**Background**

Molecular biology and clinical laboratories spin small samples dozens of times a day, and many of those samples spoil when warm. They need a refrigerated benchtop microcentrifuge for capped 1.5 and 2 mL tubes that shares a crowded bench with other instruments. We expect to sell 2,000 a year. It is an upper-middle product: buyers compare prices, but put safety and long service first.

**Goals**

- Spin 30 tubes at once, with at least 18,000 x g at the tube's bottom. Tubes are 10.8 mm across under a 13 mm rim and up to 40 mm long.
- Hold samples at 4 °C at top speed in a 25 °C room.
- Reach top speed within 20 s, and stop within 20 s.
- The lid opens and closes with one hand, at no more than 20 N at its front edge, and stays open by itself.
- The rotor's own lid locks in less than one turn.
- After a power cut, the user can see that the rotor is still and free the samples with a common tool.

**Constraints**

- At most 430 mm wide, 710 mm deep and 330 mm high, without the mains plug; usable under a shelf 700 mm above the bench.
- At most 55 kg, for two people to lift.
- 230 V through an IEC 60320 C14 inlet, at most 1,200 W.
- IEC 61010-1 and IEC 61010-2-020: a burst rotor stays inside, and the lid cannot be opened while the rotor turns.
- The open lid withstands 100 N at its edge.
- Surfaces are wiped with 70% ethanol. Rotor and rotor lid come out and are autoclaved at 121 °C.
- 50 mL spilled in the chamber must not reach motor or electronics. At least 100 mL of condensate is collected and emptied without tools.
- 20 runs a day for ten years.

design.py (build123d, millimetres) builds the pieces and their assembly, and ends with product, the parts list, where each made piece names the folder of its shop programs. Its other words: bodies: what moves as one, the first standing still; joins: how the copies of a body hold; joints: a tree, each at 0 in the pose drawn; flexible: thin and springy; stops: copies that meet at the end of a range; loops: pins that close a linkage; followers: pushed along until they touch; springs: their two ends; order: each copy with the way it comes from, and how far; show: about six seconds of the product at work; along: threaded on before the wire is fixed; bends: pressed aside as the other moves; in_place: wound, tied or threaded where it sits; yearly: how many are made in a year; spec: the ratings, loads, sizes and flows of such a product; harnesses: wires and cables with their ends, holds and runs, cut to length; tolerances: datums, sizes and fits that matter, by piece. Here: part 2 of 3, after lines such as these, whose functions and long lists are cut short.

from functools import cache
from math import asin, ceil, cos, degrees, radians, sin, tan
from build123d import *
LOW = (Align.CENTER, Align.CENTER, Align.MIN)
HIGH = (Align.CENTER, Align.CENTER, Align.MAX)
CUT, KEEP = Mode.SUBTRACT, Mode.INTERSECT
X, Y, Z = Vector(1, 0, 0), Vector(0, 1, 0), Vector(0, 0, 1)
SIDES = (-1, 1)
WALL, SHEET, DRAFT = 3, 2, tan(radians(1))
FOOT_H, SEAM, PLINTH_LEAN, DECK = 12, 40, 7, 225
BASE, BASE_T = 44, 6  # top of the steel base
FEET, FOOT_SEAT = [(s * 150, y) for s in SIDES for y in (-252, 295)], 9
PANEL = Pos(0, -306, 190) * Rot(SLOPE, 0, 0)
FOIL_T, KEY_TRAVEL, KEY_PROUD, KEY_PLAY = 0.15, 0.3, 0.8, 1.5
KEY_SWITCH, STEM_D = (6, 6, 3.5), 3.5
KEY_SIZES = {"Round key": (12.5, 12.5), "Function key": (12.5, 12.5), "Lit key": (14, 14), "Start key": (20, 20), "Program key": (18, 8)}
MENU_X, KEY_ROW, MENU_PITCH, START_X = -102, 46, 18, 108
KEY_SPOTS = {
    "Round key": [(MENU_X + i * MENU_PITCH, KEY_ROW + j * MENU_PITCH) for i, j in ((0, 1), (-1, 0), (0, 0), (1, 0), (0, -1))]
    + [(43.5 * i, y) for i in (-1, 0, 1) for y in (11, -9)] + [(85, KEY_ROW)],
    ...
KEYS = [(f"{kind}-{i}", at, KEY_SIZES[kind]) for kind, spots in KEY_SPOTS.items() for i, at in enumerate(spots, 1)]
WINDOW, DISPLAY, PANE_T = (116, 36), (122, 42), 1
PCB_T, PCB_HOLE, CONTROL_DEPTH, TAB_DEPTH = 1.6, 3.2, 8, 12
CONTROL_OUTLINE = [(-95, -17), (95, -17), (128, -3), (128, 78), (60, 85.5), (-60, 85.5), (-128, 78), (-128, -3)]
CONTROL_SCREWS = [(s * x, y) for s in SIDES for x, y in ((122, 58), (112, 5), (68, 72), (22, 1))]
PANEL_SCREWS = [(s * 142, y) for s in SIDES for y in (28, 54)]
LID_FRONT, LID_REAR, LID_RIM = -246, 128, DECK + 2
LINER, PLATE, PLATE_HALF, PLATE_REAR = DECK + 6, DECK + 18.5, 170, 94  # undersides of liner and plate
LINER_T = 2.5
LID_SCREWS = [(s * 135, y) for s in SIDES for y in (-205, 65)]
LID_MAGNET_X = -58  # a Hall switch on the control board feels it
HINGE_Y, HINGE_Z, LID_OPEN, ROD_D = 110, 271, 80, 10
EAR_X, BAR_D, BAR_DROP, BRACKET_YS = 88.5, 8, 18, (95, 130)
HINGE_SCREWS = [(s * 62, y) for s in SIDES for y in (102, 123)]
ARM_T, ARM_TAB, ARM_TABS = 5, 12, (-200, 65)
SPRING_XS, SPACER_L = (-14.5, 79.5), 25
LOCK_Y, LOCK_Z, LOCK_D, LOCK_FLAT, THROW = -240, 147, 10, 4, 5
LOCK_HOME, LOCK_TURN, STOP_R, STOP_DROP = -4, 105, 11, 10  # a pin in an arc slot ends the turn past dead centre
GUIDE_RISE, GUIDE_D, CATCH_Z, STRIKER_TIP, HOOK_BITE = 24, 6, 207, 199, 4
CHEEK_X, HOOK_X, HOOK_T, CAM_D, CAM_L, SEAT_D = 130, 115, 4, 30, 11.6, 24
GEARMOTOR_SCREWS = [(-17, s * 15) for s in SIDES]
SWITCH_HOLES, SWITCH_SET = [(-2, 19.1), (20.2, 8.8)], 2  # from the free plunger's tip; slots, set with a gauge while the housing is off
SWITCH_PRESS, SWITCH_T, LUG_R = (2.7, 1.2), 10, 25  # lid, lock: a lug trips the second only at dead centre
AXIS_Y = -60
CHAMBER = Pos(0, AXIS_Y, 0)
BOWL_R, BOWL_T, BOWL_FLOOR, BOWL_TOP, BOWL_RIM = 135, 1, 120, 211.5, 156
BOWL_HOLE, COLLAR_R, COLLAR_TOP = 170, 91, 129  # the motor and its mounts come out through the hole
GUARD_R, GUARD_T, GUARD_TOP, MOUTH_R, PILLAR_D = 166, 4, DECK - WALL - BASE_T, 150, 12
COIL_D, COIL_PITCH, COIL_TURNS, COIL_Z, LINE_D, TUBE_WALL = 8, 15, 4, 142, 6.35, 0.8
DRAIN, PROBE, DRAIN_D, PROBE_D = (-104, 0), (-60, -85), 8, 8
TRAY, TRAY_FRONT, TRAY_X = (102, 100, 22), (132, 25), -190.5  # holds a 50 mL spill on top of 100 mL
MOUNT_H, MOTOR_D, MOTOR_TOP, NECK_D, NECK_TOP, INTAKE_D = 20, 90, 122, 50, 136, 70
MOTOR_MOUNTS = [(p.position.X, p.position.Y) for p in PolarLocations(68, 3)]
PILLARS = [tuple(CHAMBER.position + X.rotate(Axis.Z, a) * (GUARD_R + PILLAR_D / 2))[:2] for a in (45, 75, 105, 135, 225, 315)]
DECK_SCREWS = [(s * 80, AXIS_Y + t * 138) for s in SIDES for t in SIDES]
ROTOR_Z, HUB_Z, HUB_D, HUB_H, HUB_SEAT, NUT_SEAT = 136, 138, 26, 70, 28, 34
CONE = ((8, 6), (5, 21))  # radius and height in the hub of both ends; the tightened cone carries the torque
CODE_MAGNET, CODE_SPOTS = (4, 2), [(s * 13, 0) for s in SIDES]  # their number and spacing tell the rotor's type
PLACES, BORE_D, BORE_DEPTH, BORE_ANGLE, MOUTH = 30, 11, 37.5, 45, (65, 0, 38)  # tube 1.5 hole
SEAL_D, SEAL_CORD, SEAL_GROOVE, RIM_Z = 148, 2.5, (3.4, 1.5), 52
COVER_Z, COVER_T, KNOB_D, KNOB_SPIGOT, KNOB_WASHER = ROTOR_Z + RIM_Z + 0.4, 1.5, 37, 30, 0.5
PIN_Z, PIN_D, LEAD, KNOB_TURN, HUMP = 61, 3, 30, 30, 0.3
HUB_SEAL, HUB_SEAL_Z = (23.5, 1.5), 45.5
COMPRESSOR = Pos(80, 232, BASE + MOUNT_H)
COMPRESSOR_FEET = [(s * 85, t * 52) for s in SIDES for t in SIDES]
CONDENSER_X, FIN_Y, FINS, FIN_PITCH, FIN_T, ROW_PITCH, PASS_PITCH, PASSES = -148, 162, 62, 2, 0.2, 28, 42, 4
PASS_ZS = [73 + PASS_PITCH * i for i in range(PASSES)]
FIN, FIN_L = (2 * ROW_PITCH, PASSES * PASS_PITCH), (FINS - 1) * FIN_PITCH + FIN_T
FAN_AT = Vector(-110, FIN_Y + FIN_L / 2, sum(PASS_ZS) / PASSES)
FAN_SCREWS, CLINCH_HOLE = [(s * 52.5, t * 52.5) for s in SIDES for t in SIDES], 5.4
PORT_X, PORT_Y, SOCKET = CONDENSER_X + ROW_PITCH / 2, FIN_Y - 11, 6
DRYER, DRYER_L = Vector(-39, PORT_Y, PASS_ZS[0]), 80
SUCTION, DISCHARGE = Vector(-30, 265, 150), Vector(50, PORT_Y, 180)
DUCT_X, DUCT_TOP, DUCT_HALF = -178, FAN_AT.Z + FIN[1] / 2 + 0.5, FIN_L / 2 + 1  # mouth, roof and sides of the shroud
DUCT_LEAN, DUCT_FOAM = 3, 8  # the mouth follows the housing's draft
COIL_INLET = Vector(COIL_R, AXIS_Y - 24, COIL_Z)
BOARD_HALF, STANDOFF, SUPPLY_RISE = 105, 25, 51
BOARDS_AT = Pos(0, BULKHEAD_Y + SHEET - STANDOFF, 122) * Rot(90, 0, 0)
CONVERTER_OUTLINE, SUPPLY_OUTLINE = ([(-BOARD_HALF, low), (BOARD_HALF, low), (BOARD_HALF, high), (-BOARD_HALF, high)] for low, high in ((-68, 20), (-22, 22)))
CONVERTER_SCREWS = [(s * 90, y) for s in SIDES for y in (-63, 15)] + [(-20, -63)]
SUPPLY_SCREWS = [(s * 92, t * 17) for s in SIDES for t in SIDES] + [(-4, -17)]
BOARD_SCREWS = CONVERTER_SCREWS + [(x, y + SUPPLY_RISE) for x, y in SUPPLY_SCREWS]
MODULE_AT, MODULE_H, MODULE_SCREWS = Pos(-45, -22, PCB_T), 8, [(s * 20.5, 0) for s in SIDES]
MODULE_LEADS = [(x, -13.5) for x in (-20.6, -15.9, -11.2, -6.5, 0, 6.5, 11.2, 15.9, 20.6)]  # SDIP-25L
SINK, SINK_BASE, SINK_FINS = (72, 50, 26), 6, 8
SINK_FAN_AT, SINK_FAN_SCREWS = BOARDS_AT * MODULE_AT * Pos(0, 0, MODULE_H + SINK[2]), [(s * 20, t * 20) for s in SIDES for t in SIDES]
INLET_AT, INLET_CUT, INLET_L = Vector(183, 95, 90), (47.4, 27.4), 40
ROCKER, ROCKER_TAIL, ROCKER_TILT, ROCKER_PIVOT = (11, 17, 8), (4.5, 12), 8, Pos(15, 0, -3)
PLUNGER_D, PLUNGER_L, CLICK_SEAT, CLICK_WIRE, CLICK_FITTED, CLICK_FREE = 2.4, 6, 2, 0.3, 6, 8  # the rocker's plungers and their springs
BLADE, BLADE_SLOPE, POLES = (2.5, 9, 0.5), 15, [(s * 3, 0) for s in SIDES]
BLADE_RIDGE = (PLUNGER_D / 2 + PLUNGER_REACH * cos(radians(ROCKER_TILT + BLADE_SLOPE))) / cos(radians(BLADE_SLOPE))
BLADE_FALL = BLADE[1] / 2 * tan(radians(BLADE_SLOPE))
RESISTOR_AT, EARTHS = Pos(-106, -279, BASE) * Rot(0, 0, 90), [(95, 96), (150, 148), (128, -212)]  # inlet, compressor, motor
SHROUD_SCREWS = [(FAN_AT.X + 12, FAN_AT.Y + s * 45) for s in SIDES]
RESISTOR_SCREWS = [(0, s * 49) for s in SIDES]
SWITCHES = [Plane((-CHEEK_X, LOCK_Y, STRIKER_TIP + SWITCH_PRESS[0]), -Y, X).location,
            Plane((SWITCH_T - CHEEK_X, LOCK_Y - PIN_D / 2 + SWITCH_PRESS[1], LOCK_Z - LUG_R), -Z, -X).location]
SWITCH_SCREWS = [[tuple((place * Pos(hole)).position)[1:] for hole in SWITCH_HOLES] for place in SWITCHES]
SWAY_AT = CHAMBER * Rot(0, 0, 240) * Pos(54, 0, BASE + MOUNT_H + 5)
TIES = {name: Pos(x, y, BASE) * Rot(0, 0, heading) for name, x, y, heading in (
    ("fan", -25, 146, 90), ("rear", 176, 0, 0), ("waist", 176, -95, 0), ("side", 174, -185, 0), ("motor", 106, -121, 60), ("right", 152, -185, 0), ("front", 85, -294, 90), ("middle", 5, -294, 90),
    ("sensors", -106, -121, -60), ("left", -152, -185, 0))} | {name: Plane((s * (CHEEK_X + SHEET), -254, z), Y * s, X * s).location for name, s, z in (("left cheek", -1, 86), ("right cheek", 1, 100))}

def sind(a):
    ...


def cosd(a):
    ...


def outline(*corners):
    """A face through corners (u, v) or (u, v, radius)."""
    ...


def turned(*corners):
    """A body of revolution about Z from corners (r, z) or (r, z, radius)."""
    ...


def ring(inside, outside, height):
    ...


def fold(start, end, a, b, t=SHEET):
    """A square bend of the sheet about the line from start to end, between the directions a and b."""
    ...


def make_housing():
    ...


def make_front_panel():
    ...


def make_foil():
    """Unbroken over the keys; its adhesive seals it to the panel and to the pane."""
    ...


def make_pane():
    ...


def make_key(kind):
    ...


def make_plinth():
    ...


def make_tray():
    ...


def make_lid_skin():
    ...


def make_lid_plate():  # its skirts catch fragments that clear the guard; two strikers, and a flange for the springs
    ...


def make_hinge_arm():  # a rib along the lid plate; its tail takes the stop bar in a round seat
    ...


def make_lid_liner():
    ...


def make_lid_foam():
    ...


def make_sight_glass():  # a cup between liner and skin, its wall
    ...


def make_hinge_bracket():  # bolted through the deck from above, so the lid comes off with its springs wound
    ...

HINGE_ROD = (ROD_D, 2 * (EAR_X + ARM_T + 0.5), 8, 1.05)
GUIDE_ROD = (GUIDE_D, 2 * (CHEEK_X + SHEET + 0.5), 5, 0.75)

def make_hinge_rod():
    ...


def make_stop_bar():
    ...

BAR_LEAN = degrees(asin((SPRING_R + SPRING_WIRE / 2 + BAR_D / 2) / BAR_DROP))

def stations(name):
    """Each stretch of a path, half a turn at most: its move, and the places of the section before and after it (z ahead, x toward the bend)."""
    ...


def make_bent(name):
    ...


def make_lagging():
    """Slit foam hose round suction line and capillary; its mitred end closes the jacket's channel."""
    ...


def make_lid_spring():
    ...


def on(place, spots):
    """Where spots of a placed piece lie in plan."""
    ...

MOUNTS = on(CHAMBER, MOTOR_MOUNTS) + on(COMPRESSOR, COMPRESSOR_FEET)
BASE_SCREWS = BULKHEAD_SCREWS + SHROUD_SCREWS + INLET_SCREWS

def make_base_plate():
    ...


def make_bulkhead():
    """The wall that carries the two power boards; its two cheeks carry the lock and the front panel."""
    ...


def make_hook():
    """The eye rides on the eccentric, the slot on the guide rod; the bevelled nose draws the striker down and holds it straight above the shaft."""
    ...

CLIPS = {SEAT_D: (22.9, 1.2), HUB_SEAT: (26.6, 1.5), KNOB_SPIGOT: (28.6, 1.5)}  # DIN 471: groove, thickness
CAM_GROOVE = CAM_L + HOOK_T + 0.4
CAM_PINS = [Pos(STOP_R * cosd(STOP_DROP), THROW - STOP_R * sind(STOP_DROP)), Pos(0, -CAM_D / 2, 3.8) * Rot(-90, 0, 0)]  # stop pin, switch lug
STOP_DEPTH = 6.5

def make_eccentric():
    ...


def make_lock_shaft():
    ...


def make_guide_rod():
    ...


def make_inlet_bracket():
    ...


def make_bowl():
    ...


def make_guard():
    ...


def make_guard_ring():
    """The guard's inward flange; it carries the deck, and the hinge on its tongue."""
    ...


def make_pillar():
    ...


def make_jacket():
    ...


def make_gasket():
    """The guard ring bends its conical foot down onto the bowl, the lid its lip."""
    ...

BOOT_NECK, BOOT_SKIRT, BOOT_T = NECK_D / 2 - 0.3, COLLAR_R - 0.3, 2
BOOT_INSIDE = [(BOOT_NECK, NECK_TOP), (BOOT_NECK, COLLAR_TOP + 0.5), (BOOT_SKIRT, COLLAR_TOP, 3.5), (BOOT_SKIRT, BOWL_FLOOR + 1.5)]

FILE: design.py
def make_boot():
    """A diaphragm, clamped to the motor's neck and to the bowl's collar."""
    neck, skirt = BOOT_NECK + BOOT_T, BOOT_SKIRT + BOOT_T
    return turned(*BOOT_INSIDE, (skirt, BOWL_FLOOR + 1.5), (skirt, COLLAR_TOP + BOOT_T, 5), (neck, COLLAR_TOP + BOOT_T + 0.5), (neck, NECK_TOP))


def make_motor_foam():
    """Keeps the motor's heat from the boot."""
    return ring(NECK_D, BOWL_HOLE - 2, 6)


DRAIN_L = BOWL_FLOOR - BASE - TRAY[2] - 4


def make_drain():
    r = DRAIN_D / 2
    return turned((r - 1, 0), (r, 0), (r, -BOWL_T), (r + 2, -BOWL_T), (r + 2, -DRAIN_L), (r - 1, -DRAIN_L))


REDUCER_R = COIL_D / 2 - TUBE_WALL - 0.04


def make_reducer():
    return turned((1.05, -3), (COIL_D / 2, -3), (COIL_D / 2, 0), (REDUCER_R, 0), (REDUCER_R, SOCKET - 0.5), (REDUCER_R - 0.5, SOCKET), (1.05, SOCKET))


FIN_HOLES = [(s * ROW_PITCH / 2, z - FAN_AT.Z) for s in SIDES for z in PASS_ZS]


def make_fins():
    with BuildPart() as p:
        with Locations(*[(0, 0, i * FIN_PITCH) for i in range(FINS)]):
            Box(*FIN, FIN_T, align=LOW)
        with Locations(*FIN_HOLES):
            Cylinder(COIL_D / 2 + FIN_T, FIN_L, align=LOW)
            Cylinder(COIL_D / 2 - 0.01, FIN_L, align=LOW, mode=CUT)
    return p.part


def make_shroud():
    """Carries the fan; its roof and the condenser's end plates make a duct from the vents."""
    t, low, top, half = SHEET, BASE + 2 * SHEET, DUCT_TOP - SHEET, DUCT_HALF - SHEET
    x, y, z = FAN_AT
    with BuildPart() as p:
        with BuildSketch(Plane.YZ.offset(x)):
            add(outline((y - half, low), (y + half, low), (y + half, top), (y - half, top)))
            with Locations((y, z)):
                Circle(53, mode=CUT)
                with Locations(*FAN_SCREWS):
                    Circle(CLINCH_HOLE / 2, mode=CUT)
        extrude(amount=-t)
        add(fold((x + t, y - 54, low), (x + t, y + 54, low), -X, -Z))
        with BuildSketch(Plane.XY.offset(BASE)):
            add(outline((x + t, y - 54), (x + 20, y - 54, 3), (x + 20, y + 54, 3), (x + t, y + 54)))
            with Locations(*SHROUD_SCREWS):
                Circle(2.25, mode=CUT)
        extrude(amount=t)
        add(fold((x - 2 * t, y - half + t, top), (x - 2 * t, y + half - t, top), X, Z))
        with BuildSketch(Plane.XY.offset(DUCT_TOP)), Locations((0, y)):
            eave = [(x - 2 * t, half - t), (x - 3 * t, DUCT_HALF - 0.4), (DUCT_X, DUCT_HALF - 0.4)]
            add(outline(*eave, *[(u, -v) for u, v in reversed(eave)]))
        extrude(amount=t)
        for s in SIDES:
            add(fold((x - 2 * t, y + s * half, low + 4), (x - 2 * t, y + s * half, top - t), X, Y * s))
            with BuildSketch(Plane.XZ.offset(-y - s * (half + 1.5 * t))):
                add(outline((x - 2 * t, low + 4), (x - 2 * t, top - t), (x - 3 * t, DUCT_TOP), (DUCT_X, DUCT_TOP), (DUCT_X - DUCT_LEAN, low + 4)))
                with Locations((CONDENSER_X, z)), Locations(*FIN_HOLES):
                    Circle(COIL_D / 2 + 0.1, mode=CUT)
            extrude(amount=t / 2, both=True)
    return p.part


def make_duct_seal():
    """A foam frame between the shroud and the housing's wall."""
    with BuildPart() as p:
        with BuildSketch():
            RectangleRounded(2 * DUCT_HALF + 10, DUCT_TOP + 5 - BASE, 2)
            RectangleRounded(2 * DUCT_HALF - 6, DUCT_TOP - 11 - BASE, 2, mode=CUT)
        extrude(amount=DUCT_FOAM)
    return p.part


def make_duct_pad():
    """Closes the gap under fins and shroud."""
    with BuildPart() as p:
        with BuildSketch():
            RectangleRounded(FAN_AT.X - SHEET - DUCT_X + DUCT_LEAN, 2 * DUCT_HALF + 10, 2, align=(Align.MIN, Align.CENTER))
        extrude(amount=DUCT_FOAM)
    return p.part


# ---------------------------------------------------------------- Rotor

BORES = [Rot(0, 0, 360 / PLACES * i) * Pos(MOUTH) * Rot(0, -BORE_ANGLE, 0) for i in range(PLACES)]
SEAL_R = SEAL_D / 2 + 0.2  # the O-ring is stretched over the groove's inner wall
ROTOR_WELL = [(72, RIM_Z), (72, 45, 2), (58, 31), (58, 25, 3), (HUB_SEAT / 2, 25)]
ROTOR_UNDER = [(88, 4), (75, 17, 8), (HUB_SEAT / 2, 17)]
ROTOR_FLANK = [(80, RIM_Z, 0.5), (80, 36, 8), (98.5, 17.5, 6), (98.5, 10, 3), (92.5, 4)]


def make_rotor():
    r = BORE_D / 2
    with BuildPart() as p:
        add(turned(*ROTOR_FLANK, *ROTOR_UNDER, *reversed(ROTOR_WELL)))
        with Locations((0, 0, RIM_Z - SEAL_GROOVE[1])):
            add(ring(2 * SEAL_R, 2 * (SEAL_R + SEAL_GROOVE[0]), SEAL_GROOVE[1]), mode=CUT)
        with Locations(*BORES):
            add(turned((0, 1), (r + 0.5, 1), (r + 0.5, 0), (r, -0.5), (r, -BORE_DEPTH), (0, -BORE_DEPTH - 0.6 * r)), mode=CUT)
    return p.part


NUT_D, NUT_L, NUT_COLLAR, NUT_THREAD, NUT_HEX = 14, HUB_H - NUT_SEAT, (16.6, 6), 14, 8.1
HUB_WELL, HUB_BORE, HUB_HEAD, NUT_RING_Z = 17, 9.5, 25.4, NUT_SEAT + NUT_COLLAR[1] + 1
NUT_GROOVE = (17.8, NUT_RING_Z, NUT_RING_Z + 1.1)  # snap ring SB 17
HUB_FIT, HUB_WEB = HUB_SEAT + 0.08, [ROTOR_Z - HUB_Z + side[-1][1] for side in (ROTOR_UNDER, ROTOR_WELL)]  # the fit stays tight at top speed and in the autoclave
HUB_OUTSIDE = [(HUB_HEAD / 2 - 1.2, HUB_H), (HUB_HEAD / 2, HUB_H - 3), (HUB_HEAD / 2, HUB_SEAL_Z + 5), (HUB_D / 2, HUB_SEAL_Z + 3), (HUB_D / 2, 29),
               (HUB_FIT / 2, 27), (HUB_FIT / 2, HUB_WEB[0]), (18, HUB_WEB[0]), (18, 0)]
HUB_GROOVES = [(CLIPS[HUB_SEAT][0], HUB_WEB[1], HUB_WEB[1] + CLIPS[HUB_SEAT][1] + 0.1), (23.7, HUB_SEAL_Z - 1, HUB_SEAL_Z + 1)]  # circlip, O-ring: diameter, from, to
HUB_CONE = [(9.25, 0), (8.25, 1), (8.25, CONE[0][1]), *CONE, (CONE[1][0], CONE[1][1] + 2)]
GROOVE_W, GROOVE_DEPTH, GROOVE_Z, GROOVE_RUN = PIN_D + 0.5, 2.5, PIN_Z - 0.1, 0.5
TRACK_W, TRACK_FLOOR = PIN_D + 1, 9.7
TRACK = [(u, PIN_Z - (TRACK_W - PIN_D) / 2 + rise) for u, rise in ((3.6, 0.15), (-1.9, -HUMP), (-2.9, 0), (-3.7, 0))]  # spiral's foot, hump, pocket: across, height
TRACKS = [Plane.YZ.rotated((0, 0, a + KNOB_TURN / 2)) for a in (0, 120, 240)]


def make_hub():
    """Three spiral grooves wind the rotor lid down onto its seal; each ends over a hump in a pocket, where the seal's push keeps the pin."""
    with BuildPart() as p:
        add(turned(*HUB_OUTSIDE, *HUB_CONE, (HUB_BORE / 2, CONE[1][1] + 2), (HUB_BORE / 2, NUT_SEAT), (HUB_WELL / 2, NUT_SEAT), (HUB_WELL / 2, HUB_H)))
        for d, low, high in HUB_GROOVES:
            with Locations((0, 0, low)):
                add(ring(d, d + 4, high - low), mode=CUT)
        with Locations((0, 0, NUT_RING_Z)):
            Cylinder(NUT_GROOVE[0] / 2, NUT_GROOVE[2] - NUT_RING_Z, align=LOW, mode=CUT)
        with Locations(*CODE_SPOTS):
            r, depth = CODE_MAGNET[0] / 2 + 0.05, CODE_MAGNET[1]
            add(turned((0, 0), (r, 0), (r, depth), (0, depth + 0.6 * r)), mode=CUT)
        with BuildPart(mode=Mode.PRIVATE) as groove:
            with BuildSketch(Plane.XZ), Locations((HUB_HEAD / 2, 0)):
                Rectangle(2 * GROOVE_DEPTH, GROOVE_W)
            sweep(path=Edge.make_helix(LEAD, LEAD / 2, HUB_HEAD / 2), is_frenet=True)
        with Locations((0, 0, GROOVE_Z - GROOVE_RUN)), PolarLocations(0, 3, KNOB_TURN - 360 * GROOVE_RUN / LEAD):
            add(groove.part, mode=CUT)
        with BuildSketch(*[plane.offset(TRACK_FLOOR) for plane in TRACKS]):
            for a, b in zip(TRACK, TRACK[1:]):
                SlotCenterPoint((Vector(a) + Vector(b)) / 2, b, TRACK_W)
        extrude(amount=5, mode=CUT)
    return p.part


def make_rotor_nut():
    """Captive under a snap ring in the hub: undone, its collar draws the rotor off the cone."""
    r, (collar, high) = NUT_D / 2, NUT_COLLAR
    with BuildPart() as p:
        add(turned((4, 0), (collar / 2, 0), (collar / 2, high), (r, high), (r, NUT_L - 0.5), (r - 0.5, NUT_L), (5, NUT_L), (4.1, NUT_L - 0.9), (4.1, NUT_THREAD), (4, NUT_THREAD)))
        with BuildSketch(Plane.XY.offset(NUT_L)):
            RegularPolygon(NUT_HEX / 2, 6, major_radius=False)  # for an 8 mm key, ISO 2936
        extrude(amount=-NUT_HEX, mode=CUT)
    return p.part


COVER_R, COVER_SINK, COVER_HOLE = 79, -3.5, KNOB_SPIGOT + 0.1
COVER_LINE = [(0, COVER_SINK), (27, COVER_SINK, 12), (52, 9, 20), (69, 0, 6), (COVER_R + 12, 0)]


def cover_side(lift):
    """The room below the rotor lid's underside (0) or top (COVER_T)."""
    with BuildPart() as p:
        with BuildSketch(Plane.XZ):
            add(outline(*COVER_LINE, (COVER_LINE[-1][0], -20), (0, -20)))
            if lift:
                offset(amount=lift, kind=Kind.INTERSECTION)
                split(bisect_by=Plane.YZ)
        revolve(axis=Axis.Z)
    return p.part


def make_rotor_lid():
    with BuildPart() as p:
        Cylinder(COVER_R, 30)
        add(cover_side(COVER_T), mode=KEEP)
        add(cover_side(0), mode=CUT)
        Hole(COVER_HOLE / 2)
    return p.part


KNOB_Z, KNOB_H, KNOB_FOOT, KNOB_BORE = COVER_Z + COVER_SINK + COVER_T + KNOB_WASHER, 26, -5.5, HUB_D + 0.1
KNOB_CLIP = -KNOB_WASHER - COVER_T - 0.2  # the knob turns in the lid, on a PTFE washer that also seals
KNOB_PINS = [Rot(0, 0, a) * Pos(KNOB_D / 2, 0, HUB_Z + PIN_Z - KNOB_Z) * Rot(0, -90, 0) for a in (0, 120, 240)]


def make_knob():
    r, s, bore, (groove, t) = KNOB_D / 2, KNOB_SPIGOT / 2, KNOB_BORE / 2, CLIPS[KNOB_SPIGOT]
    with BuildPart() as p:
        add(turned((bore, KNOB_H), (r, KNOB_H), (r, 0), (s, 0), (s, KNOB_CLIP), (groove / 2, KNOB_CLIP), (groove / 2, KNOB_CLIP - t - 0.1), (s, KNOB_CLIP - t - 0.1), (s, KNOB_FOOT),
                   (bore + 0.5, KNOB_FOOT), (bore, KNOB_FOOT + 1.2)))
        with Locations(*KNOB_PINS):
            Cylinder(PIN_D / 2, 16, mode=CUT)
    return p.part


# ---------------------------------------------------------------- Boards

def board(corners, holes):
    with BuildPart() as p:
        with BuildSketch():
            add(outline(*corners))
            with Locations(*holes):
                Circle(PCB_HOLE / 2, mode=CUT)
        extrude(amount=PCB_T)
    return p.part


CONVERTER_HOLES = CONVERTER_SCREWS + on(MODULE_AT, MODULE_SCREWS)


def make_converter_board():
    with BuildPart() as p:
        add(board(CONVERTER_OUTLINE, CONVERTER_HOLES))
        with Locations(MODULE_AT), Locations(*MODULE_LEADS):
            Hole(0.75)
    return p.part


def make_supply_board():
    return board(SUPPLY_OUTLINE, SUPPLY_SCREWS)


def make_control_board():
    return board(CONTROL_OUTLINE, CONTROL_SCREWS)


def sink_section():
    half, pitch = SINK[0] / 2, (SINK[0] - 2) / (SINK_FINS - 1)
    fins = [(half - i * pitch - dx, z) for i in range(SINK_FINS) for dx, z in ((0, SINK_BASE), (0, SINK[2]), (2, SINK[2]), (2, SINK_BASE))]
    return [(-half, 0), (half, 0), *fins[1:-1]]


def make_heat_sink():
    with BuildPart() as p:
        with BuildSketch(Plane.XZ):
            add(outline(*sink_section()))
        extrude(amount=SINK[1] / 2, both=True)
        with Locations(*MODULE_SCREWS, *SINK_FAN_SCREWS):
            Hole(1.5)
    return p.part


SHIELD_BACK, SHIELD_T, SHIELD_FOOT, SHIELD_ROOF, SHIELD_EAVE = -5, 2, -70, 77, 22
SHIELD_POSTS = [(x, y) for x, y in BOARD_SCREWS if abs(x) > 80 and abs(y) > 60]


def shield_room(inset):
    with BuildPart() as p:
        for z in (SHIELD_BACK + inset, SHIELD_EAVE + 1):
            half, roof = BOARD_HALF + 3 - inset + z * DRAFT, SHIELD_ROOF - inset + z * 5 * DRAFT
            with BuildSketch(Plane.XY.offset(z)):
                add(outline((-half, SHIELD_FOOT - 30), (half, SHIELD_FOOT - 30), (half, roof, 2 * SHIELD_T - inset), (-half, roof, 2 * SHIELD_T - inset)))
        loft(ruled=True)
        fillet(p.edges().group_by(Axis.Z)[0].sort_by(Axis.Y)[1:], 1.5 * SHIELD_T - inset)
    return p.part


def shield_side():
    with BuildPart() as p:
        with BuildSketch(Plane.YZ):
            add(outline((SHIELD_FOOT, -60), (120, -60), (120, SHIELD_EAVE), (50, SHIELD_EAVE), (SHIELD_FOOT, SHIELD_BACK + SHIELD_T)))
        extrude(amount=BOARD_HALF + 40, both=True)
    return p.part


def make_board_shield():
    """Roofs the mains boards and covers their backs; what comes through the strikers' slots runs down behind it."""
    with BuildPart() as p:
        add(shield_room(0))
        add(shield_room(SHIELD_T), mode=CUT)
        add(shield_side(), mode=KEEP)
        with Locations(*BOARD_SCREWS):
            Hole(2.6)
        with Locations(*SHIELD_POSTS):
            add(turned((2.2, SHEET - STANDOFF), (3.5, SHEET - STANDOFF), (3.85, SHIELD_BACK + SHIELD_T), (3.8, 0), (2.45, 0)))
    return p.part


# ---------------------------------------------------------------- Bought units and standard parts

def make_display():
    with BuildPart() as p:
        Box(*DISPLAY, CONTROL_DEPTH - WALL - 0.6, align=LOW)
        Box(WINDOW[0] - 0.8, WINDOW[1] - 0.8, CONTROL_DEPTH - PANE_T - 0.6, align=LOW)
    return p.part


def make_key_switch():
    with BuildPart() as p:
        Box(*KEY_SWITCH, align=LOW)
        with Locations((0, 0, 1 - KEY_TRAVEL)):
            Cylinder(STEM_D / 2 + 0.03, KEY_SWITCH[2], align=LOW, mode=CUT)
    return p.part


def make_key_stem():
    return turned((0, 1), (STEM_D / 2, 1), (STEM_D / 2, CONTROL_DEPTH), (0, CONTROL_DEPTH))


def make_motor():
    """A fan on its shaft draws air from under the base plate and blows it out of the windows."""
    r, intake, mouth = MOTOR_D / 2, INTAKE_D / 2, BASE - BASE_T - 2
    with BuildPart() as p:
        add(turned((0, BASE + 4), (intake - 2, BASE + 4), (intake - 2, mouth), (intake, mouth), (intake, BASE + 4), (r, BASE + 4), (r, MOTOR_TOP, 1),
                   (NECK_D / 2, MOTOR_TOP), (NECK_D / 2, NECK_TOP), (8.05, NECK_TOP), (8.05, BASE + 12), (0, BASE + 12)))
        with Locations((0, 0, MOTOR_TOP - 14)), PolarLocations(r, 6, 30):
            Box(20, 26, 14, mode=CUT)
        with BuildSketch(Plane.XY.offset(BASE + MOUNT_H)):
            with PolarLocations(50, 3):
                SlotCenterToCenter(36, 28)
            with Locations(*MOTOR_MOUNTS):
                Circle(3.3, mode=CUT)
        extrude(amount=5)
    return p.part


def make_motor_shaft():
    low, top = BASE + 12.1 - HUB_Z, NUT_SEAT + 10
    return turned((0, low), (8, low), *CONE, (4, CONE[1][1]), (4, top - 0.6), (3.4, top), (0, top))


def make_mount():
    return turned((0, -10), (3, -10), (3, 0), (12.5, 0), (12.5, MOUNT_H), (3, MOUNT_H), (3, MOUNT_H - 8), (0, MOUNT_H - 8))


def make_compressor():
    suction, discharge = (v - COMPRESSOR.position for v in (SUCTION, DISCHARGE))
    with BuildPart() as p:
        with BuildSketch():
            SlotOverall(170, 144)
        extrude(amount=165)
        fillet(p.edges().group_by(Axis.Z)[-1], 45)
        with BuildSketch():
            RectangleRounded(196, 130, 13)
            with Locations(*COMPRESSOR_FEET):
                Circle(3.3, mode=CUT)
        extrude(amount=5)
        with Locations((10, -75, 45)):  # terminal box with starter and overload cut-out
            Box(50, 24, 40)
        with Locations(suction + (20, 0, -16)):
            Box(50, 9, 9)
        for mouth, way, d, length in ((suction, Z, COIL_D, 12), (discharge, -Y, LINE_D, 40)):
            with Locations(Plane(mouth, z_dir=way).location):
                Cylinder(d / 2 + 0.9, length, align=HIGH)
                Cylinder(d / 2 + 0.05, SOCKET + 1, align=HIGH, mode=CUT)
    return p.part


def make_dryer():
    return turned((LINE_D / 2 + 0.05, 0), (4, 0), (4, 8), (9.5, 16), (9.5, DRYER_L - 18), (2, DRYER_L - 6), (2, DRYER_L), (1.05, DRYER_L), (1.05, DRYER_L - 20), (LINE_D / 2 + 0.05, DRYER_L - 24))


FAN_SIZE, SINK_FAN_SIZE = (119, 38), (50, 10)


def make_fan(side, depth, screws, hole):
    with BuildPart() as p:
        with BuildSketch():
            RectangleRounded(side, side, side / 20)
            Circle(0.48 * side, mode=CUT)
            with Locations(*screws):
                Circle(hole / 2, mode=CUT)
        extrude(amount=depth)
        with Locations((0, 0, depth)):
            Cylinder(side / 5, depth / 10, align=HIGH)
            Cylinder(side / 30, 0.7 * depth, align=HIGH)
            Box(0.98 * side, side / 24, depth / 10, align=HIGH)
            Box(side / 24, 0.98 * side, depth / 10, align=HIGH)
    return p.part


def make_impeller(side, depth):
    bore, top, floor = side / 30 + 0.05, 0.9 * depth - 0.2, 0.3 * depth - 0.1
    with BuildPart() as p:
        add(turned((0, depth / 10), (side / 5, depth / 10, depth / 12), (side / 5, top), (bore, top), (bore, floor), (0, floor)))
        with Locations((0, 0, depth / 2)), PolarLocations(0.3 * side, 5):
            Box(0.26 * side, 0.8 * depth, 1.2, rotation=(40, 0, 0))
    return p.part


def make_gearmotor():
    with BuildPart() as p:
        with BuildSketch():
            add(outline((-21, -19, 4), (0, -19, 4), (0, 19, 4), (-21, 19, 4)))
            with Locations((0, -GUIDE_RISE)):
                Circle(8, mode=CUT)
            with Locations(*GEARMOTOR_SCREWS):
                Circle(1.7, mode=CUT)
        extrude(amount=4)
        Cylinder(17, 20, align=LOW)
        Cylinder(15, 42, align=LOW)
        Cylinder(8.05, 14.1, align=LOW, mode=CUT)
    return p.part


def make_gearmotor_hub():
    with BuildPart() as p:
        Cylinder(8, 13.8, align=LOW)
        with BuildSketch():
            Circle(LOCK_D / 2)
            split(bisect_by=Plane.XZ.offset(-LOCK_FLAT - 0.02))
        extrude(amount=12.5, mode=CUT)
    return p.part


def make_switch():
    with BuildPart() as p:
        with Locations((9, 14)):
            Box(28, 16, SWITCH_T, align=LOW)
        with Locations((0, 9, 5)):
            Box(4.1, 9, 4.1, mode=CUT)
        with Locations(*SWITCH_HOLES):
            Hole(1.55)
    return p.part


def make_switch_button():
    with BuildPart() as p, Locations((0, 4, 5)):
        Box(4, 8, 4)
    return p.part


def make_inlet():
    """IEC 60320 C14 socket with fuse drawer, switch and mains filter; it snaps into its bracket."""
    width, length, height = ROCKER
    ledge = (length * sind(ROCKER_TILT) + height * cosd(ROCKER_TILT)) / 2  # stops the rocker both ways
    with BuildPart() as p:
        Box(50, 30, 2.5, align=LOW)
        Box(47, 27, INLET_L, align=HIGH)
        with BuildSketch(Plane.YZ):
            add(outline((-14.1, -SHEET), (14.1, -SHEET), (13.4, -8), (-13.4, -8)))
        extrude(amount=5, both=True)
        with BuildSketch(Plane.XY.offset(2.5)):
            add(outline((-22, -12.2), (-10, -12.2), (-5.5, -7.5), (-5.5, 7.5), (-10, 12.2), (-22, 12.2)))
        extrude(amount=-16, mode=CUT)
        with Locations((-16, -7, -1.5), (-16, 7, -1.5), (-12, 0, 1.5)):  # the earth pin leads
            Box(4, 2, 16, align=HIGH)
        with Locations((2, 0, 2.5)):
            Box(9, 24, 0.4, align=HIGH, mode=CUT)
        for room, depth in ((length + 3, ledge), (BLADE[1], BLADE_RIDGE + BLADE_FALL + BLADE[2])):
            with Locations(ROCKER_PIVOT * Pos(0, 0, -depth)):
                Box(width + 0.2, room, INLET_L, align=LOW, mode=CUT)
        with Locations(ROCKER_PIVOT):
            Cylinder(1, width + 1, rotation=(0, 90, 0))
    return p.part


def make_rocker():
    """Its tail carries a sprung plunger for each pole, which snaps over the ridge of a contact blade."""
    with BuildPart() as p:
        Box(*ROCKER)
        Box(ROCKER[0], *ROCKER_TAIL, align=HIGH)
        Cylinder(1.05, ROCKER[0], rotation=(0, 90, 0), mode=CUT)
        with Locations((0, 0, -CLICK_SEAT)), Locations(*POLES):
            Cylinder(PLUNGER_D / 2 + 0.05, ROCKER_TAIL[1], align=HIGH, mode=CUT)
    return p.part


def make_plunger():
    r = PLUNGER_D / 2
    with BuildPart() as p:
        Cylinder(r, PLUNGER_L - r, align=HIGH)
        with Locations((0, 0, r - PLUNGER_L)):
            Sphere(r)
    return p.part


def make_blade():
    width, length, t = BLADE
    top = [(-length / 2, -BLADE_FALL), (0, 0), (length / 2, -BLADE_FALL)]
    with BuildPart() as p:
        with BuildSketch(Plane.YZ):
            add(outline(*top, *[(y, z - t) for y, z in reversed(top)]))
        extrude(amount=width / 2, both=True)
    return p.part


def make_resistor():
    with BuildPart() as p:
        Box(40, 86, 20, align=LOW)
        Box(40, 110, SHEET, align=LOW)
        with Locations(*RESISTOR_SCREWS):
            Hole(2.25)
    return p.part


def make_power_module():
    with BuildPart() as p:
        Box(44.4, 22, MODULE_H, align=LOW)
        with Locations(*MODULE_SCREWS):
            Box(3.6, 3.4, MODULE_H, align=LOW, mode=CUT)
    return p.part


def make_probe():
    return turned((0, 4), (6, 4, 2), (6, 0), (PROBE_D / 2, 0), (PROBE_D / 2, -22), (0, -22))


def make_sway_sensor():
    with BuildPart() as p:
        Box(12, 16, 6, align=LOW)
    return p.part


def make_tie_mount():
    with BuildPart() as p:
        Box(13, 13, 4, align=LOW)
        with Locations((0, 0, 2)):
            Box(13, 4, 1.6, mode=CUT)
    return p.part


def make_foot():
    return turned((6, 0), (13, 0, 2), (15, FOOT_H), (3.2, FOOT_H), (3.2, FOOT_SEAT), (6, FOOT_SEAT))


def make_bush():
    return turned((LOCK_D / 2 + 0.02, -1), (7.5, -1), (7.5, 0), (6, 0), (6, SHEET), (LOCK_D / 2 + 0.02, SHEET))


def make_tube():  # tube 1.5
    return turned((0, 2.2), (6, 2.2), (6, 1.4), (6.5, 1.4), (6.5, 0.2), (5.4, 0.2), (5.3, -20), (1.8, -38, 1), (0, -38))


def make_pin(length):
    r = PIN_D / 2
    return turned((0, 0), (r - 0.3, 0), (r + 0.04, 0.3), (r + 0.04, length / 2), (r, length / 2 + 0.3), (r, length - 0.3), (r - 0.3, length), (0, length))


def make_seal(bore, cord):
    with BuildPart() as p:
        Torus((bore + cord) / 2, cord / 2)
    return p.part


def make_lock_nut():
    with BuildPart() as p:
        with BuildSketch():
            RegularPolygon(2.75, 6, major_radius=False)
        extrude(amount=2.4)
        Cylinder(2.6, 4, align=LOW)
        Hole(1.5)
    return p.part


def make_clinch_nut():
    return turned((2, -0.9), (CLINCH_HOLE / 2, -0.9), (CLINCH_HOLE / 2, 0), (3.95, 0), (3.95, 2), (2, 2))


def make_clip(groove, outside, t, mouth):
    with BuildPart() as p:
        Cylinder(outside / 2, t, align=LOW)
        Hole(groove / 2)
        with Locations((outside / 2, 0)):
            Box(outside, mouth, 3 * t, mode=CUT)
    return p.part


def make_sunk_screw():
    with BuildPart() as p:
        add(turned((0, 0), (6.72, 0), (3, -3.72), (3, -15.4), (2.4, -16), (0, -16)))
        with BuildSketch():
            RegularPolygon(2, 6, major_radius=False)
        extrude(amount=-2.5, mode=CUT)
    return p.part


def make_hex_bolt():
    with BuildPart() as p:
        with BuildSketch():
            RegularPolygon(5, 6, major_radius=False)
        extrude(amount=4)
        add(turned((0, 0), (3, 0), (3, -15.4), (2.4, -16), (0, -16)))
    return p.part


def make_magnet(d, height):
    return turned((0, 0), (d / 2, 0), (d / 2, height), (0, height))


def make_screw(d, length, head, high):
    with BuildPart() as p:
        Cylinder(d / 2, length, align=HIGH)
        chamfer(p.edges().sort_by(Axis.Z)[0], d / 10)
        if high:
            Cylinder(head / 2, high, align=LOW)
            chamfer(p.edges().sort_by(Axis.Z)[-1], min(high / 2, 1))
        with BuildSketch(Plane.XY.offset(high)):
            RegularPolygon(0.3 * d, 6)
        extrude(amount=-0.4 * d, mode=CUT)
    return p.part


# ---------------------------------------------------------------- Assembly

def across(x, y, z, way=1):
    """A place whose z runs across the instrument, to the right (1) or left (-1), and whose y is up."""
    return Plane((x, y, z), Y * way, X * way).location


def at(spots, z, piece, frame=Location()):
    return [frame * Pos(x, y, z) * piece for x, y in spots]


FLIP = Rot(0, 180, 0)
TUBES = [CHAMBER * Pos(0, 0, ROTOR_Z) * b for b in BORES[::PLACES // 2]]
GEARMOTOR_AT = Plane((-CHEEK_X - SHEET, LOCK_Y, LOCK_Z), Y, -X).location
CAM_X, CAM_Z = CHEEK_X - 1.2, LOCK_Z - THROW
LID_MAGNET_AT = Pos(LID_MAGNET_X, LID_FRONT + WALL, LID_RIM - WALL) * Rot(-91, 0, 0) * Pos(0, -32)
PIVOT_AT = across(*INLET_AT) * ROCKER_PIVOT
ROCKER_AT = PIVOT_AT * Rot(ROCKER_TILT, 0, 0)
PLUNGERS = [ROCKER_AT * Pos(*pole, -CLICK_SEAT - CLICK_FITTED) for pole in POLES]

if __name__ == "__main__":
    keys = {kind: make_key(kind) for kind in KEY_SIZES}
    hairpin, return_bend, spring = make_bent("Hairpin"), make_bent("Return bend"), make_lid_spring()
    hook, eccentric, bush, switch, button = make_hook(), make_eccentric(), make_bush(), make_switch(), make_switch_button()
    tube, pin, tie, arm, nut = make_tube(), make_pin(8), make_tie_mount(), make_hinge_arm(), make_lock_nut()
    m3x18, m4x8 = make_screw(3, 18, 5.6, 2.4), make_screw(4, 8, 8, 3.1)
    key_spots = [spot for _, spot, _ in KEYS]
    assembly = Compound(children=[
        Location() * make_plinth(),  # Plinth-1
        Pos(0, 0, BASE - BASE_T) * make_base_plate(),  # Base plate-1
        *at(FEET, 0, make_foot()),  # Foot
        *at(FEET, FOOT_SEAT, FLIP * make_screw(6, 35, 10, 6)),  # Foot screw
        Location() * make_housing(),  # Housing-1
        *at(DECK_SCREWS, DECK, ring(4.3, 9, 0.8)),  # Deck washer
        *at(DECK_SCREWS, DECK + 0.8, make_screw(4, 10, 7.6, 2.2)),  # Deck screw
        Pos(TRAY_X, AXIS_Y, BASE) * make_tray(),  # Condensate tray-1
        PANEL * make_front_panel(),  # Front panel-1
        PANEL * make_foil(),  # Keypad foil-1
        PANEL * Pos(0, KEY_ROW, -PANE_T) * make_pane(),  # Display pane-1
        *at(KEY_SPOTS["Round key"], FOIL_T, keys["Round key"], PANEL),  # Round key
        *at(KEY_SPOTS["Function key"], FOIL_T, keys["Function key"], PANEL),  # Function key
        *at(KEY_SPOTS["Lit key"], FOIL_T, keys["Lit key"], PANEL),  # Lit key
        *at(KEY_SPOTS["Start key"], FOIL_T, keys["Start key"], PANEL),  # Start key
        *at(KEY_SPOTS["Program key"], FOIL_T, keys["Program key"], PANEL),  # Program key
        *at(key_spots, -CONTROL_DEPTH, make_key_switch(), PANEL),  # Key switch
        *at(key_spots, -CONTROL_DEPTH, make_key_stem(), PANEL),  # Key stem
        PANEL * Pos(0, 0, -CONTROL_DEPTH) * FLIP * make_control_board(),  # Control board-1
        PANEL * Pos(0, KEY_ROW, -CONTROL_DEPTH) * make_display(),  # Display-1
        *at(CONTROL_SCREWS, -CONTROL_DEPTH - PCB_T, FLIP * make_screw(3, 8, 5.7, 2.5), PANEL),  # Control board screw
        *at(PANEL_SCREWS, -TAB_DEPTH - SHEET, FLIP * make_screw(3.5, 9.5, 6.6, 2.9), PANEL),  # Panel screw
        Location() * make_lid_skin(),  # Lid skin-1
        Location() * make_lid_plate(),  # Lid plate-1
        *[across(x, HINGE_Y, HINGE_Z) * arm for x in (-EAR_X - ARM_T, EAR_X)],  # Hinge arm
        Location() * make_lid_liner(),  # Lid liner-1
        CHAMBER * Pos(0, 0, LINER + LINER_T) * make_lid_foam(),  # Lid foam-1
        CHAMBER * Pos(0, 0, LINER + LINER_T) * make_sight_glass(),  # Sight glass-1
        *at(LID_SCREWS, PLATE - LINER_T, FLIP * make_screw(4.2, 16, 8, 3.5)),  # Lid screw
        LID_MAGNET_AT * make_magnet(10, 5),  # Lid magnet-1
        Location() * make_hinge_bracket(),  # Hinge bracket-1
        *at(HINGE_SCREWS, DECK + ARM_T, make_hex_bolt()),  # Hinge bolt
        across(0, HINGE_Y, HINGE_Z) * make_hinge_rod(),  # Hinge rod-1
        *[across(s * (HINGE_ROD[1] / 2 + 0.02), HINGE_Y, HINGE_Z, s) * Rot(0, 0, -90) * make_clip(8, 16, 1, 7) for s in SIDES],  # Hinge clip
        across(0, HINGE_Y, HINGE_Z - BAR_DROP) * make_stop_bar(),  # Stop bar-1
        *[Pos(x, HINGE_Y, HINGE_Z) * spring for x in SPRING_XS],  # Lid spring
        across(-SPACER_L / 2, HINGE_Y, HINGE_Z) * ring(10.3, 16, SPACER_L),  # Spring spacer-1
        Location() * make_bulkhead(),  # Bulkhead-1
        *at(BASE_SCREWS, BASE + SHEET, m4x8),  # Base screw
        across(0, LOCK_Y, LOCK_Z) * make_lock_shaft(),  # Lock shaft-1
        *[across(s * CHEEK_X, LOCK_Y, LOCK_Z, s) * bush for s in SIDES],  # Bush
        *[across(s * CAM_X, LOCK_Y, CAM_Z, -s) * eccentric for s in SIDES],  # Eccentric
        across(CAM_X, LOCK_Y, CAM_Z, -1) * CAM_PINS[0] * Pos(0, 0, STOP_DEPTH) * FLIP * make_pin(10),  # Stop pin-1
        across(-CAM_X, LOCK_Y, CAM_Z) * CAM_PINS[1] * Pos(0, 0, 5) * FLIP * make_pin(12),  # Switch lug-1

        *at([(s * (CAM_X - CAM_L / 2), LOCK_Y) for s in SIDES], LOCK_Z + LOCK_FLAT + 6, make_screw(4, 6, 0, 0)),  # Set screw
        *[across(s * HOOK_X + HOOK_T / 2, LOCK_Y, CAM_Z, -1) * hook for s in SIDES],  # Hook
        *[across(s * (CAM_X - CAM_GROOVE - 0.05), LOCK_Y, CAM_Z, -s) * Rot(0, 0, 90) * make_clip(CLIPS[SEAT_D][0], 29, CLIPS[SEAT_D][1], 3) for s in SIDES],  # Hook circlip
        across(0, LOCK_Y, LOCK_Z + GUIDE_RISE) * make_guide_rod(),  # Guide rod-1
        *[across(s * (GUIDE_ROD[1] / 2 + 0.02), LOCK_Y, LOCK_Z + GUIDE_RISE, s) * Rot(0, 0, -90) * make_clip(5, 11, 0.7, 4.2) for s in SIDES],  # Guide clip
        GEARMOTOR_AT * make_gearmotor(),  # Gearmotor-1
        across(-CHEEK_X - SHEET - 0.2, LOCK_Y, LOCK_Z, -1) * make_gearmotor_hub(),  # Gearmotor hub-1
        *[place * switch for place in SWITCHES],  # Microswitch
        *[place * Pos(0, press) * button for place, press in zip(SWITCHES, SWITCH_PRESS)],  # Microswitch button
        *[screw for spots in SWITCH_SCREWS for screw in at(spots, SWITCH_T, m3x18, across(-CHEEK_X, 0, 0))],  # Switch screw
        *[copy for spots in SWITCH_SCREWS for copy in at(spots, -SHEET, FLIP * nut, across(-CHEEK_X, 0, 0))],  # Switch nut
        *at(GEARMOTOR_SCREWS, 4, make_screw(3, 12, 5.6, 2.4), GEARMOTOR_AT),  # Gearmotor screw
        *at(GEARMOTOR_SCREWS, -SHEET, FLIP * nut, GEARMOTOR_AT),  # Gearmotor nut
        CHAMBER * make_guard(),  # Guard-1
        *at(PILLARS, BASE, make_pillar()),  # Pillar
        *at(PILLARS, BASE - BASE_T, FLIP * make_screw(6, 16, 10, 6)),  # Pillar screw
        Pos(0, 0, GUARD_TOP) * make_guard_ring(),  # Guard ring-1
        *at(PILLARS, GUARD_TOP + BASE_T - 0.03, make_sunk_screw()),  # Ring screw
        CHAMBER * make_jacket(),  # Foam jacket-1
        CHAMBER * make_bowl(),  # Bowl-1
        CHAMBER * make_gasket(),  # Rim gasket-1
        CHAMBER * make_boot(),  # Motor boot-1
        CHAMBER * Pos(0, 0, NECK_TOP - 4.2) * ring(NECK_D + 3, NECK_D + 4.2, 4),  # Boot clamp-1
        CHAMBER * Pos(0, 0, BOWL_FLOOR + 2) * ring(2 * COLLAR_R + 3, 2 * COLLAR_R + 4.2, 4),  # Collar clamp-1
        CHAMBER * Pos(0, 0, MOTOR_TOP) * make_motor_foam(),  # Motor foam-1
        CHAMBER * Pos(*DRAIN, BOWL_FLOOR) * make_drain(),  # Drain-1
        CHAMBER * Pos(*PROBE, BOWL_FLOOR) * make_probe(),  # Temperature probe-1
        *at(MOUNTS, BASE, make_mount()),  # Rubber mount
        *at(MOUNTS, BASE + MOUNT_H + 5, ring(6.4, 11, 0.7)),  # Mount lock washer
        *at(MOUNTS, BASE + MOUNT_H + 5.7, make_screw(6, 12, 10, 6)),  # Mount screw
        CHAMBER * make_motor(),  # Motor-1
        SWAY_AT * make_sway_sensor(),  # Imbalance sensor-1
        CHAMBER * Pos(0, 0, HUB_Z) * make_motor_shaft(),  # Motor shaft-1
        CHAMBER * Pos(0, 0, ROTOR_Z) * make_rotor(),  # Rotor-1
        CHAMBER * Pos(0, 0, HUB_Z) * make_hub(),  # Hub-1
        CHAMBER * Pos(0, 0, HUB_Z + HUB_WEB[1]) * make_clip(CLIPS[HUB_SEAT][0] - 0.1, 33, CLIPS[HUB_SEAT][1], 3),  # Hub circlip-1
        CHAMBER * Pos(0, 0, HUB_Z + HUB_SEAL_Z) * make_seal(*HUB_SEAL),  # Hub seal-1
        CHAMBER * Pos(0, 0, HUB_Z + NUT_SEAT) * make_rotor_nut(),  # Rotor nut-1
        CHAMBER * Pos(0, 0, HUB_Z + NUT_RING_Z) * make_clip(NUT_D + 0.3, NUT_GROOVE[0] + 0.1, 1, 3),  # Nut ring-1
        *at(CODE_SPOTS, HUB_Z, make_magnet(*CODE_MAGNET), CHAMBER),  # Code magnet
        CHAMBER * Pos(0, 0, (ROTOR_Z + RIM_Z - SEAL_GROOVE[1] + COVER_Z) / 2) * make_seal(SEAL_D, SEAL_CORD),  # Rotor seal-1
        CHAMBER * Pos(0, 0, COVER_Z) * make_rotor_lid(),  # Rotor lid-1
        CHAMBER * Pos(0, 0, KNOB_Z) * make_knob(),  # Knob-1
        CHAMBER * Pos(0, 0, KNOB_Z - KNOB_WASHER) * ring(KNOB_SPIGOT + 0.2, KNOB_D - 1, KNOB_WASHER),  # Knob washer-1
        CHAMBER * Pos(0, 0, KNOB_Z + KNOB_CLIP) * FLIP * make_clip(CLIPS[KNOB_SPIGOT][0] - 0.1, 35.6, CLIPS[KNOB_SPIGOT][1], 3),  # Knob circlip-1
        *[CHAMBER * Pos(0, 0, KNOB_Z) * place * pin for place in KNOB_PINS],  # Knob pin
        *[place * tube for place in TUBES],  # Sample tube
        COMPRESSOR * make_compressor(),  # Compressor-1
        Location() * make_shroud(),  # Fan shroud-1
        Pos(CONDENSER_X, FIN_Y, FAN_AT.Z) * Rot(-90, 0, 0) * make_fins(),  # Condenser fins-1
        *[Pos(CONDENSER_X, PORT_Y, z) * hairpin for z in PASS_ZS],  # Hairpin
        *[Pos(PORT_X - ROW_PITCH * (1 - i % 2), PORT_Y, z) * return_bend for i, z in enumerate(PASS_ZS[:-1])],  # Return bend
        Location() * make_bent("Discharge line"),  # Discharge line-1
        Location() * make_bent("Liquid line"),  # Liquid line-1
        Pos(DRYER) * Rot(-90, 0, 0) * make_dryer(),  # Filter dryer-1
        Location() * make_bent("Capillary"),  # Capillary-1
        Pos(COIL_INLET) * Rot(-90, 0, 0) * make_reducer(),  # Reducer-1
        Location() * make_bent("Evaporator"),  # Evaporator-1
        Location() * make_lagging(),  # Lagging-1
        across(DUCT_X - DUCT_LEAN / 2, FAN_AT.Y, (BASE + DUCT_TOP + 5) / 2, -1) * Rot(-1, 0, 0) * make_duct_seal(),  # Duct seal-1
        Pos(DUCT_X - DUCT_LEAN, FAN_AT.Y, BASE) * make_duct_pad(),  # Duct pad-1
        across(*FAN_AT) * make_fan(*FAN_SIZE, FAN_SCREWS, 4.4),  # Fan-1
        across(*FAN_AT) * make_impeller(*FAN_SIZE),  # Fan impeller-1
        *at(FAN_SCREWS, -SHEET, FLIP * make_clinch_nut(), across(*FAN_AT)),  # Fan nut
        *at(FAN_SCREWS, 38, make_screw(4, 45, 8, 3.1), across(*FAN_AT)),  # Fan screw
        BOARDS_AT * make_converter_board(),  # Converter board-1
        BOARDS_AT * Pos(0, SUPPLY_RISE) * make_supply_board(),  # Supply board-1
        *at(BOARD_SCREWS, -STANDOFF, ring(3, 4.2, STANDOFF), BOARDS_AT),  # Standoff
        *at(BOARD_SCREWS, PCB_T, make_screw(3, 6, 5.6, 2.4), BOARDS_AT),  # Board screw
        BOARDS_AT * MODULE_AT * make_power_module(),  # Power module-1
        BOARDS_AT * MODULE_AT * Pos(0, 0, MODULE_H) * make_heat_sink(),  # Heat sink-1
        *at(MODULE_SCREWS, -PCB_T, FLIP * make_screw(3, 16, 5.6, 2.4), BOARDS_AT * MODULE_AT),  # Sink screw
        SINK_FAN_AT * make_fan(*SINK_FAN_SIZE, SINK_FAN_SCREWS, 3.4),  # Sink fan-1
        SINK_FAN_AT * make_impeller(*SINK_FAN_SIZE),  # Sink fan impeller-1
        *at(SINK_FAN_SCREWS, SINK_FAN_SIZE[1], make_screw(3, 35, 5.6, 2.4), SINK_FAN_AT),  # Sink fan screw
        BOARDS_AT * make_board_shield(),  # Board shield-1
        Location() * make_inlet_bracket(),  # Inlet bracket-1
        across(*INLET_AT) * make_inlet(),  # Mains inlet-1
        ROCKER_AT * make_rocker(),  # Mains rocker-1
        *[place * ring(PLUNGER_D - 2 * CLICK_WIRE, PLUNGER_D, CLICK_FITTED) for place in PLUNGERS],  # Rocker spring
        *[place * make_plunger() for place in PLUNGERS],  # Rocker plunger
        *at(POLES, -BLADE_RIDGE, make_blade(), PIVOT_AT),  # Contact blade
        RESISTOR_AT * make_resistor(),  # Brake resistor-1
        *at(RESISTOR_SCREWS, SHEET, make_screw(4, 8, 7, 4), RESISTOR_AT),  # Resistor screw
        *at(EARTHS, BASE, ring(4.3, 8, 0.5)),  # Earth lock washer
        *at(EARTHS, BASE + 1.5, m4x8),  # Earth screw
        *[place * tie for place in TIES.values()],  # Tie mount
    ])


def each(name, count, first=1):
    return [f"{name}-{i}" for i in range(first, count + 1)]


def put(copies, way=Z, travel=30):
    return {"put": copies if isinstance(copies, list) else [copies], "from": way, "travel": travel}


def group(name, way, travel, first, *steps, **more):
    return [{"group": name, "steps": [{"put": [first]}, *steps]}, put("@" + name, way, travel) | more]


def joint(name, kind, on, moves, at, axis, span=None, **more):
    return {"name": name, "type": kind, "on": on, "moves": moves, "at": at, "axis": axis, **({"range": span} if span else {}), **more}


def made(material, finish, *names):
    return {n: {"folder": n.lower().replace(" ", "_"), "material": material, "finish": finish} for n in names}


def unit(name, finish, material, grams, **more):
    return {"bought": name, "finish": finish, "material": material, "grams": grams, **more}


def thread(male, d, pitch, start, end):
    return {"male": male, "d": d, "pitch": pitch, "from": [0, 0, start], "to": [0, 0, end]}


def act(name, joint, grip, at, by, *curve):
    return {"act": name, "joint": joint, "from": curve[0][0], "to": curve[-1][0], "grip": grip, "at": at, "hold": "Housing-1", "by": by, "curve": curve, "source": "worked"}


def plug(board, ref, **more):
    return {"board": f"{board} board-1", "ref": ref, **more}


def lead(copy, at, out, by="lead", **more):
    return {"on": copy, "by": by, "at": at, "out": out, **more}


def spades(copy, at, out, row):
    return lead(copy, at, out, "spade 6.3", pins={pin: at + row * 9 * i for i, pin in enumerate(("L", "N", "PE"), -1)})


def earth(i, out):
    return lead(f"Earth screw-{i}", [*EARTHS[i - 1], BASE + 0.5], out, "ring M4")


def ties(d, *names):
    """Cable ties round a bundle of diameter d."""
    return {n + " tie": {"tie": f"Tie mount-{list(TIES).index(n) + 1}", "at": (TIES[n] * Pos(0, 0, 4 + d / 2)).position, "along": Plane(TIES[n]).y_dir} for n in names}


def wires(start, goal, size, amps, first=1, **colours):
    return [[net, f"{start}.{i + 1}", f"{goal}.{i + first}", f"{size} {colour}", amps] for i, (net, colour) in enumerate(colours.items())]


OUT, AXIS, OPEN = Plane(PANEL).z_dir, CHAMBER.position, {"lock": LOCK_TURN, "lid": LID_OPEN}
ROTOR_LIFT, COVER_DIP, COVER_OFF, TUBE_OUT = 45, -360 * HUMP / LEAD, 720, 70
NUT_OFF, BARE = 360 * ROTOR_LIFT / 1.25, {**OPEN, "knob": KNOB_TURN, "rotor lid": COVER_OFF}
KNOB_GRIP = AXIS + (KNOB_D / 2, 0, KNOB_Z + KNOB_H - 6)
LIGHT, NAVY = "#dcdcde plastic", "#14206e plastic"
MOTOR = "three-phase induction motor 230 V 500 W 17500 rpm, 1.1 N m at run-up, ventilated by its shaft fan, with winding thermostat, speed and rotor sensors"
GEARMOTOR, FAN, MICROSWITCH = "spur gearmotor 12 V 4 W 1.5 N m with hollow D output", "fan 119 x 38 230 V 20 W", "sealed microswitch 28 x 16 x 10 with leads and overtravel plunger, trips at 1.2 of 5"
INLET = f"mains inlet IEC 60320 C14 with 2-pole rocker switch, 5 N (compression spring {CLICK_WIRE} x {PLUNGER_D}, free length {CLICK_FREE}, 1.3 N/mm, at each pole), fuse T6.3 A and line filter"
CLICKS = [[f"Rocker plunger-{i}", f"Contact blade-{i}"] for i in (1, 2)]
SINK_FAN, KEY = "fan 50 x 10 12 V 1 W", "tactile switch 6 x 6 x 8, 1.6 N, travel 0.3"
BAR_SEAT = [*stations("Lid spring")][-1][1] * Pos(0, 0, BAR_DROP * cosd(BAR_LEAN))  # where a lid spring's fixed leg crosses the stop bar
